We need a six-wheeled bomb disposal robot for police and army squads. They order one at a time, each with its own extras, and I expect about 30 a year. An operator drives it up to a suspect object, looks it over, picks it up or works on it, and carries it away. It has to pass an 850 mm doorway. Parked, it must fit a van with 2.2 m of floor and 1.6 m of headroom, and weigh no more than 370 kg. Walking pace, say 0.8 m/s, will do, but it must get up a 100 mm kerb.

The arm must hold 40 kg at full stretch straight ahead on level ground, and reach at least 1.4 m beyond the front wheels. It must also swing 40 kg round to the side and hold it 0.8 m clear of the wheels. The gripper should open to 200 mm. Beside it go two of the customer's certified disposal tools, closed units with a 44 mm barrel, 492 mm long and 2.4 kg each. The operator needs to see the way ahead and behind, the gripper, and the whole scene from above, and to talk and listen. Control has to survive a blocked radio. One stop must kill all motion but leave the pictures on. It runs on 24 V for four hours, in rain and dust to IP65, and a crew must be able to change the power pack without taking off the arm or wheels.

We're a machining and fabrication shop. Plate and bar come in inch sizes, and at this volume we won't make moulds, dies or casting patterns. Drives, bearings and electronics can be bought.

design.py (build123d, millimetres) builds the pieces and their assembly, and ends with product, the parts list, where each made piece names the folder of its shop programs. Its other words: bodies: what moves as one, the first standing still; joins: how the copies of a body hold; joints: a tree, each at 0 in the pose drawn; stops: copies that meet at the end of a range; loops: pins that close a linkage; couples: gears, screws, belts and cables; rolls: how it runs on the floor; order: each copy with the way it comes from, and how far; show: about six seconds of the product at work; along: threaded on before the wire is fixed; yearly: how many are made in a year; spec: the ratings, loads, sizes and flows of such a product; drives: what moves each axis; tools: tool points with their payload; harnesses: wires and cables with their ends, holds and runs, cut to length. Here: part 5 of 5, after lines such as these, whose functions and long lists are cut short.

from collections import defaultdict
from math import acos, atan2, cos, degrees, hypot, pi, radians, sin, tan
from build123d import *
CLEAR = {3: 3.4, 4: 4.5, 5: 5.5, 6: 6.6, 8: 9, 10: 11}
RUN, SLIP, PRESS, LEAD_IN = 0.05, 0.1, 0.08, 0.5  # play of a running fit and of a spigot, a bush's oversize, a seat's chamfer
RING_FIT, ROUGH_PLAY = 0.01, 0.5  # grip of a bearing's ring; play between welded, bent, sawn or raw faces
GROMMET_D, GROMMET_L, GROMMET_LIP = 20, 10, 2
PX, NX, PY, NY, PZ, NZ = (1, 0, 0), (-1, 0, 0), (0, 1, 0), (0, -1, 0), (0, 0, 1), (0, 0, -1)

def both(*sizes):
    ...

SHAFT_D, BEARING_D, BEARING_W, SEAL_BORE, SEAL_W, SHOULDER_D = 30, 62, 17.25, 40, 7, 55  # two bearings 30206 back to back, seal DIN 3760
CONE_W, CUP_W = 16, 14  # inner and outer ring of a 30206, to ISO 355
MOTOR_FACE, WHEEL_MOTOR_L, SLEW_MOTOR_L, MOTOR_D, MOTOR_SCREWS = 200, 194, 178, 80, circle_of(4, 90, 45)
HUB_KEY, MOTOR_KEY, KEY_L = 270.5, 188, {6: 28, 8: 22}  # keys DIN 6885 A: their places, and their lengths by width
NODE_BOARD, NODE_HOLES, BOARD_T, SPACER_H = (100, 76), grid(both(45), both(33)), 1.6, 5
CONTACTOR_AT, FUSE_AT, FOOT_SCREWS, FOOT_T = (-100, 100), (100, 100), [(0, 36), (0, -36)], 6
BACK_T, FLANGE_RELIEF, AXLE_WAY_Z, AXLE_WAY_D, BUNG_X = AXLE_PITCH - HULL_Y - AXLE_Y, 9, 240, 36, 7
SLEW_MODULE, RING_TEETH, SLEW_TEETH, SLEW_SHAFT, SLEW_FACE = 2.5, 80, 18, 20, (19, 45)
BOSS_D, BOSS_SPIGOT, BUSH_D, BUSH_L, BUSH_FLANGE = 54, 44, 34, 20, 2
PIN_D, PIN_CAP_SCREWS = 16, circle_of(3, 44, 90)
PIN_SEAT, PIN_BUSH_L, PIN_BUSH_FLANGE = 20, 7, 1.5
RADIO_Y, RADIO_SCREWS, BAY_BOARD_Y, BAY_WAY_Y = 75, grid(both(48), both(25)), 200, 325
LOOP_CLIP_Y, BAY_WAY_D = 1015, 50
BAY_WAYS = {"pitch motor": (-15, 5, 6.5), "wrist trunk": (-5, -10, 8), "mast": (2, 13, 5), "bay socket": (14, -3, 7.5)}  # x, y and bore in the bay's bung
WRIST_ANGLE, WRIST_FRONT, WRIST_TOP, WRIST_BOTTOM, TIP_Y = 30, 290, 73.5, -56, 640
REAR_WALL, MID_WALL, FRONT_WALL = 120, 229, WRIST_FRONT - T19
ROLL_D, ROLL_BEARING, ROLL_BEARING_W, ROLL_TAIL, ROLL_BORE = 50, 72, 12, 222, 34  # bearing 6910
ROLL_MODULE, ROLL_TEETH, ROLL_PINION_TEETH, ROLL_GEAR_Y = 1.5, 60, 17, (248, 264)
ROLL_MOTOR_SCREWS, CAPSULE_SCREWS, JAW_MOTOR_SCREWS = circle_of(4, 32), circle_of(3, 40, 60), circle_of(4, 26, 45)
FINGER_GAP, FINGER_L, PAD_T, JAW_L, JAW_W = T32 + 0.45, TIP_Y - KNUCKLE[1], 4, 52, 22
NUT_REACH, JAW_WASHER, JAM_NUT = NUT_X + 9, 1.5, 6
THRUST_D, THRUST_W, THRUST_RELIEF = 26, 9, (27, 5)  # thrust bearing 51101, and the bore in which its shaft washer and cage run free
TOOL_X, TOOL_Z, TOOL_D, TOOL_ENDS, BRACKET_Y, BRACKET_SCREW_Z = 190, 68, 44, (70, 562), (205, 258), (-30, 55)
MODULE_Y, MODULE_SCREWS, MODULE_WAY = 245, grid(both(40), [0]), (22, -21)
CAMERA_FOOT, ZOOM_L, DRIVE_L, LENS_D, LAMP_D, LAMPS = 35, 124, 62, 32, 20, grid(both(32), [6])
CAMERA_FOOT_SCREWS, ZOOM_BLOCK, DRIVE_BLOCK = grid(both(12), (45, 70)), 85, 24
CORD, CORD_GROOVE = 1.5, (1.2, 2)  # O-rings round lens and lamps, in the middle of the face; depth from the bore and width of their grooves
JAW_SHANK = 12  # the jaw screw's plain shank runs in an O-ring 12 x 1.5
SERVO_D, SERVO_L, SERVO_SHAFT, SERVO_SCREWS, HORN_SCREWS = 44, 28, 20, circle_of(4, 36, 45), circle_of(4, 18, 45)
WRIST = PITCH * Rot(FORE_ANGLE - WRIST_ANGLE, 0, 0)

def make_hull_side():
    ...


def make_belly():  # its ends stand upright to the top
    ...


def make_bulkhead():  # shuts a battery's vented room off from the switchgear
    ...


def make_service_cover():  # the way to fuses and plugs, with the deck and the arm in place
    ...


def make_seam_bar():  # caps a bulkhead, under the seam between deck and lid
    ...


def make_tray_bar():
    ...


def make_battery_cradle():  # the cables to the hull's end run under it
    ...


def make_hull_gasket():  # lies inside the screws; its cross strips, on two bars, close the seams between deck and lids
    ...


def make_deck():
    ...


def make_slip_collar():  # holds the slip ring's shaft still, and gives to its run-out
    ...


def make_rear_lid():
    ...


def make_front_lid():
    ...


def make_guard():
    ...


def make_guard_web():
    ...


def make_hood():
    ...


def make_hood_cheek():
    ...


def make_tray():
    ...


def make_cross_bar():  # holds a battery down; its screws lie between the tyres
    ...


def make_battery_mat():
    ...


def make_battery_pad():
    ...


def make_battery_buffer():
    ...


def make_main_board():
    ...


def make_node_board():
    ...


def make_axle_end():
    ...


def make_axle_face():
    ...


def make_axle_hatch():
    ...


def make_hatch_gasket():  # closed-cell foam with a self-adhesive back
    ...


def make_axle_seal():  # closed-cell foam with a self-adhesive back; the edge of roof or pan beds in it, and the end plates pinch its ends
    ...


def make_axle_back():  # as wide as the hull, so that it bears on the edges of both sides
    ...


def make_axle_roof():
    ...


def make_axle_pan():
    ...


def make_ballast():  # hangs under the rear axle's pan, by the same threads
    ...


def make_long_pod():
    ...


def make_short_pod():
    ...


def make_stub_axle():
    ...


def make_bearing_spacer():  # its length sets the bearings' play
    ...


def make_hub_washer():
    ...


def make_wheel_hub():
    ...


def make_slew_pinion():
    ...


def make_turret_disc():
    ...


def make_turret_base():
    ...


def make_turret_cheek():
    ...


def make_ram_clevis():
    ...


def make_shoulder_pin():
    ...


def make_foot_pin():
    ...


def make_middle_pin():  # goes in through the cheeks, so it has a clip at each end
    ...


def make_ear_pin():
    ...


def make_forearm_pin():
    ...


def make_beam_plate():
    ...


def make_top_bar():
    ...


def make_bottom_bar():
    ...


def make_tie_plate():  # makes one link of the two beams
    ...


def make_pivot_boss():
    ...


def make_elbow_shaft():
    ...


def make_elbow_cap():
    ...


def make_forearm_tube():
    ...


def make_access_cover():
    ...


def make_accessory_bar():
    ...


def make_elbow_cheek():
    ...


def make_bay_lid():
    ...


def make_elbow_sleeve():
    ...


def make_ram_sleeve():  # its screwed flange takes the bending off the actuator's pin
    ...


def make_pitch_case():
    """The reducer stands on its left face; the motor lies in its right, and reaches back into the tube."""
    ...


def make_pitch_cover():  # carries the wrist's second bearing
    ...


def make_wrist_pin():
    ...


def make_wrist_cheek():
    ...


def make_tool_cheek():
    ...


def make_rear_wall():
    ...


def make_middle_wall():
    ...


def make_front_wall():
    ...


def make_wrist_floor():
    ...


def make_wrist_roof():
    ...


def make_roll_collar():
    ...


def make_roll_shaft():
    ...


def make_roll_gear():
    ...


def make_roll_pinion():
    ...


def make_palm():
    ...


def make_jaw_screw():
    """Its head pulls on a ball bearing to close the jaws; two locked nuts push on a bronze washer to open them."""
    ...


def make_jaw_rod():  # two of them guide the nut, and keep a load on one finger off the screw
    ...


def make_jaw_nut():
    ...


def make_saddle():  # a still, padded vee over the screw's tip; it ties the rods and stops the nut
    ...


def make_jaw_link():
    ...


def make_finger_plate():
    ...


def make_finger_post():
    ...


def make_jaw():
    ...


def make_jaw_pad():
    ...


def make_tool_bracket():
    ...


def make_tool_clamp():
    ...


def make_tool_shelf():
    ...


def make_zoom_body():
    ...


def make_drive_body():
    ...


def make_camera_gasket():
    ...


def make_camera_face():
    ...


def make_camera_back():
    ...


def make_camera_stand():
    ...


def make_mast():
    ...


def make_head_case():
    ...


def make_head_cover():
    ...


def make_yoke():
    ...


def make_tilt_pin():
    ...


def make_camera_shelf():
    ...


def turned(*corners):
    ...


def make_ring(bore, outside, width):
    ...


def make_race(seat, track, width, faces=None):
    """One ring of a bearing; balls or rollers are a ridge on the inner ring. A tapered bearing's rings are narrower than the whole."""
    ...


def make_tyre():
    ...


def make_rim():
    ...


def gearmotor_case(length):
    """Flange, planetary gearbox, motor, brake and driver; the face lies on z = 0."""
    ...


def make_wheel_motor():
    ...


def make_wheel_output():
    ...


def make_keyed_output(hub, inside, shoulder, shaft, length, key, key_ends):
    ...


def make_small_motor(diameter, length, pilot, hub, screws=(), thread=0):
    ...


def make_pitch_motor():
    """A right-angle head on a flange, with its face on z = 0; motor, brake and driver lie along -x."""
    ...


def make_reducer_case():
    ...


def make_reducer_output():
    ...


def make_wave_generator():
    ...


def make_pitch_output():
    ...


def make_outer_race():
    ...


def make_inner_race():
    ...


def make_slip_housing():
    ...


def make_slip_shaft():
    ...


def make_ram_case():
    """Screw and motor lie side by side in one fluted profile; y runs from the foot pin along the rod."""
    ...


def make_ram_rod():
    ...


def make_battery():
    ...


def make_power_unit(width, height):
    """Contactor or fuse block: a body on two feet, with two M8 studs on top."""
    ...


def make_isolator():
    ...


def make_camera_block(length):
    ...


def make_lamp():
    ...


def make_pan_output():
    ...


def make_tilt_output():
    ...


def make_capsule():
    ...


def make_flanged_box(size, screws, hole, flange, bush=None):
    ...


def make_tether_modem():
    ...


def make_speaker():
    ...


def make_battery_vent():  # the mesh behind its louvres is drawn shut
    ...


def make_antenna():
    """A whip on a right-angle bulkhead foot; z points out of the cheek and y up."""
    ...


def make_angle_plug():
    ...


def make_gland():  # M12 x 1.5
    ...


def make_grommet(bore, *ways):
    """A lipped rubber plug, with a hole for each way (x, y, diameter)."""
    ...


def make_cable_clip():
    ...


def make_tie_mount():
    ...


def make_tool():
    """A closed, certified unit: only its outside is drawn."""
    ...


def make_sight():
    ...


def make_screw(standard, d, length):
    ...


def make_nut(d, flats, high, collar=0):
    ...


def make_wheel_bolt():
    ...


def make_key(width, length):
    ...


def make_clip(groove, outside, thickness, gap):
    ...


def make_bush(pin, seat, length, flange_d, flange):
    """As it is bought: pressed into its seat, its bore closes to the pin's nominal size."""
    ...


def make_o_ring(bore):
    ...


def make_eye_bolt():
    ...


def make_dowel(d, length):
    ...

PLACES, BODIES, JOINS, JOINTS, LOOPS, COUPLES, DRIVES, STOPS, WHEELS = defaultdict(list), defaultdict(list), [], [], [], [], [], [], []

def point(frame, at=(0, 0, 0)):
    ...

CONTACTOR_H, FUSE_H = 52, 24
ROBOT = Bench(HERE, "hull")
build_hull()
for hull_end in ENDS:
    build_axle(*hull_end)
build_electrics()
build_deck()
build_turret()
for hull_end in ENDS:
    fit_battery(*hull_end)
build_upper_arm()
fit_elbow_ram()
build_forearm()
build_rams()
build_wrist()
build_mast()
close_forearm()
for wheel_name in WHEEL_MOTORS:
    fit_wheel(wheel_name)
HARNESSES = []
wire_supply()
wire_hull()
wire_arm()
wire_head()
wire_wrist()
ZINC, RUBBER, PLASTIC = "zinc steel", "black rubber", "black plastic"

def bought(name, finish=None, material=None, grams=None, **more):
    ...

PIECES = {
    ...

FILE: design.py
    "Button screw M4x20": bought("ISO7380 M4x20", "stainless steel"),
    "Button screw M5x8": bought("ISO7380 M5x8", "stainless steel"),
    "Button screw M5x10": bought("ISO7380 M5x10", "stainless steel"),
    "Button screw M5x12": bought("ISO7380 M5x12", "stainless steel"),
    "Button screw M5x16": bought("ISO7380 M5x16", "stainless steel"),
    "Button screw M5x20": bought("ISO7380 M5x20", "stainless steel"),
    "Button screw M6x12": bought("ISO7380 M6x12", "stainless steel"),
    "Button screw M6x16": bought("ISO7380 M6x16", "stainless steel"),
    "Button screw M6x20": bought("ISO7380 M6x20", "stainless steel"),
    "Button screw M6x25": bought("ISO7380 M6x25", "stainless steel"),
    "Button screw M8x16": bought("ISO7380 M8x16", "stainless steel"),
    "Button screw M8x20": bought("ISO7380 M8x20", "stainless steel"),
    "Button screw M8x25": bought("ISO7380 M8x25", "stainless steel"),
    "Button screw M10x25": bought("ISO7380 M10x25", "stainless steel"),
    "Cap screw M3x8": bought("ISO4762 M3x8", ZINC),
    "Cap screw M3x10": bought("ISO4762 M3x10", ZINC),
    "Cap screw M3x12": bought("ISO4762 M3x12", ZINC),
    "Cap screw M4x25": bought("ISO4762 M4x25", ZINC),
    "Cap screw M5x12": bought("ISO4762 M5x12", ZINC),
    "Cap screw M5x16": bought("ISO4762 M5x16", ZINC),
    "Cap screw M5x25": bought("ISO4762 M5x25", ZINC),
    "Cap screw M6x16": bought("ISO4762 M6x16", ZINC),
    "Cap screw M6x20": bought("ISO4762 M6x20", ZINC),
    "Cap screw M6x25": bought("ISO4762 M6x25", ZINC),
    "Cap screw M6x30": bought("ISO4762 M6x30", ZINC),
    "Cap screw M8x25": bought("ISO4762 M8x25", ZINC),
    "Cap screw M8x35": bought("ISO4762 M8x35", "blackened steel"),
    "Cap screw M10x25": bought("ISO4762 M10x25", ZINC),
    "Cap screw M10x35": bought("ISO4762 M10x35", ZINC),
    "Cap screw M10x45": bought("ISO4762 M10x45", ZINC),
    "Countersunk screw M6x16": bought("ISO10642 M6x16", ZINC),
    "Hub screw M10x25": bought("ISO7380 M10x25", "blackened steel"),
    "Set screw M3x5": bought("ISO4026 M3x5", "stainless steel"),
    "Set screw M6x8": bought("ISO4026 M6x8", "stainless steel"),
    "Set screw M6x10": bought("ISO4026 M6x10", "stainless steel"),
}
for piece_name, entry in PIECES.items():
    if "bought" not in entry:
        entry["folder"] = piece_name.lower().replace(" ", "_")


def copies(name, piece):
    return [place * piece for place in PLACES[name]]


if __name__ == "__main__":
    assembly = Compound(children=[
        *copies("Belly", make_belly()),  # Belly
        *copies("Hull side", make_hull_side()),  # Hull side
        *copies("Bulkhead", make_bulkhead()),  # Bulkhead
        *copies("Battery cradle", make_battery_cradle()),  # Battery cradle
        *copies("Seam bar", make_seam_bar()),  # Seam bar
        *copies("Tray bar", make_tray_bar()),  # Tray bar
        *copies("Guard", make_guard()),  # Guard
        *copies("Hood", make_hood()),  # Hood
        *copies("Axle roof", make_axle_roof()),  # Axle roof
        *copies("Axle pan", make_axle_pan()),  # Axle pan
        *copies("Bay lid", make_bay_lid()),  # Bay lid
        *copies("Camera stand", make_camera_stand()),  # Camera stand
        *copies("Yoke", make_yoke()),  # Yoke
        *copies("Axle hatch", make_axle_hatch()),  # Axle hatch
        *copies("Service cover", make_service_cover()),  # Service cover
        *copies("Access cover", make_access_cover()),  # Access cover
        *copies("Deck", make_deck()),  # Deck
        *copies("Front lid", make_front_lid()),  # Front lid
        *copies("Rear lid", make_rear_lid()),  # Rear lid
        *copies("Guard web", make_guard_web()),  # Guard web
        *copies("Hood cheek", make_hood_cheek()),  # Hood cheek
        *copies("Axle end", make_axle_end()),  # Axle end
        *copies("Axle face", make_axle_face()),  # Axle face
        *copies("Axle back", make_axle_back()),  # Axle back
        *copies("Long pod", make_long_pod()),  # Long pod
        *copies("Short pod", make_short_pod()),  # Short pod
        *copies("Turret disc", make_turret_disc()),  # Turret disc
        *copies("Turret base", make_turret_base()),  # Turret base
        *copies("Turret cheek", make_turret_cheek()),  # Turret cheek
        *copies("Ram clevis", make_ram_clevis()),  # Ram clevis
        *copies("Beam plate", make_beam_plate()),  # Beam plate
        *copies("Top bar", make_top_bar()),  # Top bar
        *copies("Bottom bar", make_bottom_bar()),  # Bottom bar
        *copies("Tie plate", make_tie_plate()),  # Tie plate
        *copies("Pivot boss", make_pivot_boss()),  # Pivot boss
        *copies("Forearm tube", make_forearm_tube()),  # Forearm tube
        *copies("Accessory bar", make_accessory_bar()),  # Accessory bar
        *copies("Elbow cheek", make_elbow_cheek()),  # Elbow cheek
        *copies("Elbow sleeve", make_elbow_sleeve()),  # Elbow sleeve
        *copies("Pitch case", make_pitch_case()),  # Pitch case
        *copies("Pitch cover", make_pitch_cover()),  # Pitch cover
        *copies("Wrist cheek", make_wrist_cheek()),  # Wrist cheek
        *copies("Tool cheek", make_tool_cheek()),  # Tool cheek
        *copies("Rear wall", make_rear_wall()),  # Rear wall
        *copies("Middle wall", make_middle_wall()),  # Middle wall
        *copies("Front wall", make_front_wall()),  # Front wall
        *copies("Wrist floor", make_wrist_floor()),  # Wrist floor
        *copies("Wrist roof", make_wrist_roof()),  # Wrist roof
        *copies("Tool bracket", make_tool_bracket()),  # Tool bracket
        *copies("Tool clamp", make_tool_clamp()),  # Tool clamp
        *copies("Zoom camera body", make_zoom_body()),  # Zoom camera body
        *copies("Drive camera body", make_drive_body()),  # Drive camera body
        *copies("Camera back", make_camera_back()),  # Camera back
        *copies("Mast", make_mast()),  # Mast
        *copies("Head case", make_head_case()),  # Head case
        *copies("Head cover", make_head_cover()),  # Head cover
        *copies("Tray", make_tray()),  # Tray
        *copies("Cross bar", make_cross_bar()),  # Cross bar
        *copies("Roll collar", make_roll_collar()),  # Roll collar
        *copies("Tool shelf", make_tool_shelf()),  # Tool shelf
        *copies("Camera face", make_camera_face()),  # Camera face
        *copies("Camera shelf", make_camera_shelf()),  # Camera shelf
        *copies("Jaw", make_jaw()),  # Jaw
        *copies("Roll shaft", make_roll_shaft()),  # Roll shaft
        *copies("Palm", make_palm()),  # Palm
        *copies("Saddle", make_saddle()),  # Saddle
        *copies("Finger plate", make_finger_plate()),  # Finger plate
        *copies("Ram sleeve", make_ram_sleeve()),  # Ram sleeve
        *copies("Jaw link", make_jaw_link()),  # Jaw link
        *copies("Wheel hub", make_wheel_hub()),  # Wheel hub
        *copies("Hub washer", make_hub_washer()),  # Hub washer
        *copies("Bearing spacer", make_bearing_spacer()),  # Bearing spacer
        *copies("Roll gear", make_roll_gear()),  # Roll gear
        *copies("Ballast", make_ballast()),  # Ballast
        *copies("Stub axle", make_stub_axle()),  # Stub axle
        *copies("Shoulder pin", make_shoulder_pin()),  # Shoulder pin
        *copies("Foot pin", make_foot_pin()),  # Foot pin
        *copies("Middle pin", make_middle_pin()),  # Middle pin
        *copies("Ear pin", make_ear_pin()),  # Ear pin
        *copies("Forearm pin", make_forearm_pin()),  # Forearm pin
        *copies("Elbow shaft", make_elbow_shaft()),  # Elbow shaft
        *copies("Slew pinion", make_slew_pinion()),  # Slew pinion
        *copies("Roll pinion", make_roll_pinion()),  # Roll pinion
        *copies("Elbow cap", make_elbow_cap()),  # Elbow cap
        *copies("Finger post", make_finger_post()),  # Finger post
        *copies("Tilt pin", make_tilt_pin()),  # Tilt pin
        *copies("Wrist pin", make_wrist_pin()),  # Wrist pin
        *copies("Jaw screw", make_jaw_screw()),  # Jaw screw
        *copies("Jaw rod", make_jaw_rod()),  # Jaw rod
        *copies("Jaw nut", make_jaw_nut()),  # Jaw nut
        *copies("Battery mat", make_battery_mat()),  # Battery mat
        *copies("Battery buffer", make_battery_buffer()),  # Battery buffer
        *copies("Hull gasket", make_hull_gasket()),  # Hull gasket
        *copies("Camera gasket", make_camera_gasket()),  # Camera gasket
        *copies("Battery pad", make_battery_pad()),  # Battery pad
        *copies("Jaw pad", make_jaw_pad()),  # Jaw pad
        *copies("Slip ring collar", make_slip_collar()),  # Slip ring collar
        *copies("Axle seal", make_axle_seal()),  # Axle seal
        *copies("Hatch gasket", make_hatch_gasket()),  # Hatch gasket
        *copies("Main board", make_main_board()),  # Main board
        *copies("Node board", make_node_board()),  # Node board
        *copies("Tyre", make_tyre()),  # Tyre
        *copies("Rim", make_rim()),  # Rim
        *copies("Wheel motor", make_wheel_motor()),  # Wheel motor
        *copies("Wheel motor output", make_wheel_output()),  # Wheel motor output
        *copies("Slew motor", gearmotor_case(SLEW_MOTOR_L)),  # Slew motor
        *copies("Slew motor output", make_keyed_output(35, 32, 5, SLEW_SHAFT, 49, 6, (12, 46))),  # Slew motor output
        *copies("Pitch motor", make_pitch_motor()),  # Pitch motor
        *copies("Pitch motor output", make_pitch_output()),  # Pitch motor output
        *copies("Reducer case", make_reducer_case()),  # Reducer case
        *copies("Reducer output", make_reducer_output()),  # Reducer output
        *copies("Wave generator", make_wave_generator()),  # Wave generator
        *copies("Roll motor", make_small_motor(42, 84, 22, 14, ROLL_MOTOR_SCREWS, 4)),  # Roll motor

        *copies("Roll motor output", make_keyed_output(14, 12, ROLL_GEAR_Y[0] - MID_WALL, 10, 40.5, 3, (21, 38))),  # Roll motor output
        *copies("Jaw motor", make_small_motor(32, 72, 16, 11, JAW_MOTOR_SCREWS, 3)),  # Jaw motor
        *copies("Jaw motor output", make_keyed_output(11, 12, 4, 8, 18, 3, (7, 15.5))),  # Jaw motor output
        *copies("Pan servo", make_small_motor(SERVO_D, SERVO_L, 25, SERVO_SHAFT, SERVO_SCREWS, 3)),  # Pan servo
        *copies("Tilt servo", make_small_motor(SERVO_D, SERVO_L, 25, SERVO_SHAFT, SERVO_SCREWS, 3)),  # Tilt servo
        *copies("Pan servo output", make_pan_output()),  # Pan servo output
        *copies("Tilt servo output", make_tilt_output()),  # Tilt servo output
        *copies("Actuator", make_ram_case()),  # Actuator
        *copies("Actuator rod", make_ram_rod()),  # Actuator rod
        *copies("Outer race", make_outer_race()),  # Outer race
        *copies("Inner race", make_inner_race()),  # Inner race
        *copies("Slip ring housing", make_slip_housing()),  # Slip ring housing
        *copies("Slip ring shaft", make_slip_shaft()),  # Slip ring shaft
        *copies("Capsule", make_capsule()),  # Capsule
        *copies("Capsule shaft", turned((0, -8), (10, -8), (10, 12), (14, 12), (14, 15), (0, 15))),  # Capsule shaft
        *copies("Bearing 30206 inner ring", make_race(SHAFT_D - RING_FIT, 40, BEARING_W, (0, CONE_W))),  # Bearing 30206 inner ring
        *copies("Bearing 30206 outer ring", make_race(BEARING_D + 2 * RING_FIT, 40 + RUN, BEARING_W, (BEARING_W - CUP_W, BEARING_W))),  # Bearing 30206 outer ring
        *copies("Bearing 6910 inner ring", make_race(ROLL_D - RING_FIT, 61, ROLL_BEARING_W)),  # Bearing 6910 inner ring
        *copies("Bearing 6910 outer ring", make_race(ROLL_BEARING + 2 * RING_FIT, 61 + RUN, ROLL_BEARING_W)),  # Bearing 6910 outer ring
        *copies("Thrust shaft washer", make_ring(12, THRUST_D, 4.48)),  # Thrust shaft washer
        *copies("Thrust housing washer", make_ring(13, THRUST_D, 4.5)),  # Thrust housing washer
        *copies("Shaft seal", turned((SEAL_BORE, 2), (46, 1), (46, 5), (58, 5), (58, 0), (BEARING_D + PRESS, 0, 0.5), (BEARING_D + PRESS, SEAL_W), (SEAL_BORE + 2, SEAL_W), (SEAL_BORE, 3))),  # Shaft seal
        *copies("Pivot bush", make_bush(SHAFT_D, BUSH_D, BUSH_L, 42, BUSH_FLANGE)),  # Pivot bush
        *copies("Pin bush", make_bush(PIN_D, PIN_SEAT, PIN_BUSH_L, 26, PIN_BUSH_FLANGE)),  # Pin bush
        *copies("Jaw washer", make_ring(12.2, 24, JAW_WASHER)),  # Jaw washer
        *copies("Battery", make_battery()),  # Battery
        *copies("Contactor", make_power_unit(48, CONTACTOR_H)),  # Contactor
        *copies("Fuse block", make_power_unit(28, FUSE_H)),  # Fuse block
        *copies("Isolator", make_isolator()),  # Isolator
        *copies("Stop button", turned((0, -16), (22, -16), (22, 0), (29, 0), (29, 7), (18, 7), (18, 14), (38, 14), (38, 26, 4), (0, 26))),  # Stop button
        *copies("Microphone", turned((0, -12), (12, -12), (12, 0), (26, 0), (26, 18, 4), (0, 18))),  # Microphone
        *copies("Speaker", make_speaker()),  # Speaker
        *copies("Beacon", turned((0, -12), (12, -12), (12, 0), (40, 0), (40, 14), (36, 14), (34, 46, 9), (0, 46))),  # Beacon
        *copies("Antenna", make_antenna()),  # Antenna
        *copies("Radio", make_flanged_box((84, 64, 24), RADIO_SCREWS, CLEAR[3], 2)),  # Radio
        *copies("Tether modem", make_tether_modem()),  # Tether modem
        *copies("Trunk socket", turned((0, -14), (16, -14), (16, 0), (22, 0), (22, 3), (16, 3), (16, 12), (0, 12))),  # Trunk socket
        *copies("Charging socket", turned((0, -14), (16, -14), (16, 0), (22, 0), (22, 3), (16, 3), (16, 12), (0, 12))),  # Charging socket
        *copies("Trunk plug", make_angle_plug()),  # Trunk plug
        *copies("Zoom camera", make_camera_block(ZOOM_BLOCK)),  # Zoom camera
        *copies("Zoom lens", turned((0, 0), (LENS_D - 8, 0), (LENS_D - 8, 2, 1), (0, 2))),  # Zoom lens
        *copies("Zoom lamp", make_lamp()),  # Zoom lamp
        *copies("Drive camera", make_camera_block(DRIVE_BLOCK)),  # Drive camera
        *copies("Drive lens", turned((0, 0), (LENS_D - 8, 0), (LENS_D - 8, 2, 1), (0, 2))),  # Drive lens
        *copies("Drive lamp", make_lamp()),  # Drive lamp
        *copies("Tool", make_tool()),  # Tool
        *copies("Tool nozzle", turned((0, TOOL_ENDS[1] - 42), (24, TOOL_ENDS[1] - 42), (24, TOOL_ENDS[1], 2), (0, TOOL_ENDS[1]))),  # Tool nozzle
        *copies("Sight", make_sight()),  # Sight
        *copies("Sight knob", turned((0, 0), (12, 0), (12, 3), (30, 3), (30, 14, 2), (0, 14))),  # Sight knob
        *copies("Tool module", make_flanged_box((66, 56, 24), MODULE_SCREWS, CLEAR[5], FOOT_T, MODULE_WAY)),  # Tool module
        *copies("Gland", make_gland()),  # Gland
        *copies("Cable bung", make_grommet(AXLE_WAY_D, *[(x, 0, 10) for x in both(BUNG_X)])),  # Cable bung
        *copies("Bay bung", make_grommet(BAY_WAY_D, *BAY_WAYS.values())),  # Bay bung
        *copies("Thick grommet", make_grommet(GROMMET_D, (0, 0, 10))),  # Thick grommet
        *copies("Thin grommet", make_grommet(GROMMET_D, (0, 0, 3.8))),  # Thin grommet
        *copies("Blanking plug", make_grommet(GROMMET_D)),  # Blanking plug
        *copies("Lens O-ring", make_o_ring(LENS_D)),  # Lens O-ring
        *copies("Lamp O-ring", make_o_ring(LAMP_D)),  # Lamp O-ring
        *copies("Jaw O-ring", make_o_ring(JAW_SHANK + 2 * CORD)),  # Jaw O-ring
        *copies("Breather", turned((0, -6), (12, -6), (12, 0), (17, 0), (17, 7.5, 2), (0, 7.5))),  # Breather
        *copies("Battery vent", make_battery_vent()),  # Battery vent
        *copies("Cable clip", make_cable_clip()),  # Cable clip
        *copies("Tie mount", make_tie_mount()),  # Tie mount
        *copies("Board spacer", make_ring(3.2, 6, SPACER_H)),  # Board spacer
        *copies("Key 6x28", make_key(6, KEY_L[6])),  # Key 6x28
        *copies("Key 8x22", make_key(8, KEY_L[8])),  # Key 8x22
        *copies("E-clip 12", make_clip(12, 23, 1.3, 10)),  # E-clip 12
        *copies("Circlip 50", make_clip(47, 57, 2, 5)),  # Circlip 50
        *copies("Dowel 8x24", make_dowel(8, 24)),  # Dowel 8x24
        *copies("Dowel 8x40", make_dowel(8, 40)),  # Dowel 8x40
        *copies("Dowel 4x14", make_dowel(4, 14)),  # Dowel 4x14
        *copies("Hub nut", make_nut(16, 24, 14.8, 4.8)),  # Hub nut
        *copies("Jam nut M12", make_nut(12, 18, JAM_NUT)),  # Jam nut M12
        *copies("Lock nut M6", make_nut(6, 10, 5.2, 1.8)),  # Lock nut M6
        *copies("Panel nut M12", make_nut(12, 15, 3)),  # Panel nut M12
        *copies("Panel nut M22", make_nut(22, 27, 4)),  # Panel nut M22
        *copies("Wheel bolt", make_wheel_bolt()),  # Wheel bolt
        *copies("Eye bolt", make_eye_bolt()),  # Eye bolt
        *copies("Button screw M3x12", make_screw("ISO7380", 3, 12)),  # Button screw M3x12
        *copies("Button screw M4x8", make_screw("ISO7380", 4, 8)),  # Button screw M4x8
        *copies("Button screw M4x16", make_screw("ISO7380", 4, 16)),  # Button screw M4x16
        *copies("Button screw M4x20", make_screw("ISO7380", 4, 20)),  # Button screw M4x20
        *copies("Button screw M5x8", make_screw("ISO7380", 5, 8)),  # Button screw M5x8
        *copies("Button screw M5x10", make_screw("ISO7380", 5, 10)),  # Button screw M5x10
        *copies("Button screw M5x12", make_screw("ISO7380", 5, 12)),  # Button screw M5x12
        *copies("Button screw M5x16", make_screw("ISO7380", 5, 16)),  # Button screw M5x16
        *copies("Button screw M5x20", make_screw("ISO7380", 5, 20)),  # Button screw M5x20
        *copies("Button screw M6x12", make_screw("ISO7380", 6, 12)),  # Button screw M6x12
        *copies("Button screw M6x16", make_screw("ISO7380", 6, 16)),  # Button screw M6x16
        *copies("Button screw M6x20", make_screw("ISO7380", 6, 20)),  # Button screw M6x20
        *copies("Button screw M6x25", make_screw("ISO7380", 6, 25)),  # Button screw M6x25
        *copies("Button screw M8x16", make_screw("ISO7380", 8, 16)),  # Button screw M8x16
        *copies("Button screw M8x20", make_screw("ISO7380", 8, 20)),  # Button screw M8x20
        *copies("Button screw M8x25", make_screw("ISO7380", 8, 25)),  # Button screw M8x25
        *copies("Button screw M10x25", make_screw("ISO7380", 10, 25)),  # Button screw M10x25
        *copies("Cap screw M3x8", make_screw("ISO4762", 3, 8)),  # Cap screw M3x8
        *copies("Cap screw M3x10", make_screw("ISO4762", 3, 10)),  # Cap screw M3x10
        *copies("Cap screw M3x12", make_screw("ISO4762", 3, 12)),  # Cap screw M3x12
        *copies("Cap screw M4x25", make_screw("ISO4762", 4, 25)),  # Cap screw M4x25
        *copies("Cap screw M5x12", make_screw("ISO4762", 5, 12)),  # Cap screw M5x12
        *copies("Cap screw M5x16", make_screw("ISO4762", 5, 16)),  # Cap screw M5x16
        *copies("Cap screw M5x25", make_screw("ISO4762", 5, 25)),  # Cap screw M5x25
        *copies("Cap screw M6x16", make_screw("ISO4762", 6, 16)),  # Cap screw M6x16
        *copies("Cap screw M6x20", make_screw("ISO4762", 6, 20)),  # Cap screw M6x20
        *copies("Cap screw M6x25", make_screw("ISO4762", 6, 25)),  # Cap screw M6x25
        *copies("Cap screw M6x30", make_screw("ISO4762", 6, 30)),  # Cap screw M6x30
        *copies("Cap screw M8x25", make_screw("ISO4762", 8, 25)),  # Cap screw M8x25
        *copies("Cap screw M8x35", make_screw("ISO4762", 8, 35)),  # Cap screw M8x35
        *copies("Cap screw M10x25", make_screw("ISO4762", 10, 25)),  # Cap screw M10x25
        *copies("Cap screw M10x35", make_screw("ISO4762", 10, 35)),  # Cap screw M10x35
        *copies("Cap screw M10x45", make_screw("ISO4762", 10, 45)),  # Cap screw M10x45
        *copies("Countersunk screw M6x16", make_screw("ISO10642", 6, 16)),  # Countersunk screw M6x16
        *copies("Hub screw M10x25", make_screw("ISO7380", 10, 25)),  # Hub screw M10x25
        *copies("Set screw M3x5", make_screw("ISO4026", 3, 5)),  # Set screw M3x5
        *copies("Set screw M6x8", make_screw("ISO4026", 6, 8)),  # Set screw M6x8
        *copies("Set screw M6x10", make_screw("ISO4026", 6, 10)),  # Set screw M6x10
    ])

product = {
    "name": "Six-wheeled heavy bomb disposal robot",
    "yearly": 30,
    "pieces": PIECES,
    "bodies": dict(BODIES),
    "joins": JOINS,
    "joints": JOINTS,
    "stops": STOPS,
    "loops": LOOPS,
    "couples": COUPLES,
    "drives": DRIVES,
    "rolls": {"along": NY, "wheels": WHEELS},
    # At rest on the level it holds 40 kg at full stretch ahead, where 54 kg tips it; 90 kg close in with the claw hanging
    # The controller weighs the load by the actuators' currents. From that, the joints' angles and the tilt sensor it stops slewing, driving and reaching out
    # at three quarters of the tipping load, and lets the arm draw in. On the level, with the claw level, that is:
    #   reach from the turret's axis, m   1.3   1.6   1.8   2.1   2.28
    #   ahead, kg                          40    40    40    40     40
    #   astern, kg                         40    40    40    40     33
    #   abeam, kg                          40    26    15     7      4
    "tools": [{"on": "Palm-1", "at": point(WRIST, (0, TIP_Y - JAW_L / 2, 0)), "payload_kg": 40}],
    "harnesses": HARNESSES,
    "order": ROBOT.steps,
    "spec": {"grams": 348000, "volts": 24, "ip": 65, "run_hours": 4},
    "show": [
        {"move": {"roll": 400, "pan": 40, "tilt": -20, "elbow": 30}, "seconds": 1.2},
        {"move": {"shoulder": 70, "elbow": 55, "wrist": 10, "jaws": 24, "pan": 0}, "seconds": 1.7},
        {"move": {"shoulder": 80, "elbow": 62, "wrist": -5, "claw roll": 90}, "seconds": 0.8},
        {"move": {"jaws": 6}, "seconds": 0.7},
        {"move": {"shoulder": 12, "elbow": 28, "wrist": -15, "claw roll": 0, "tilt": 10}, "seconds": 1.6},
        {"move": {"turret": 70}, "seconds": 1},
    ],
}
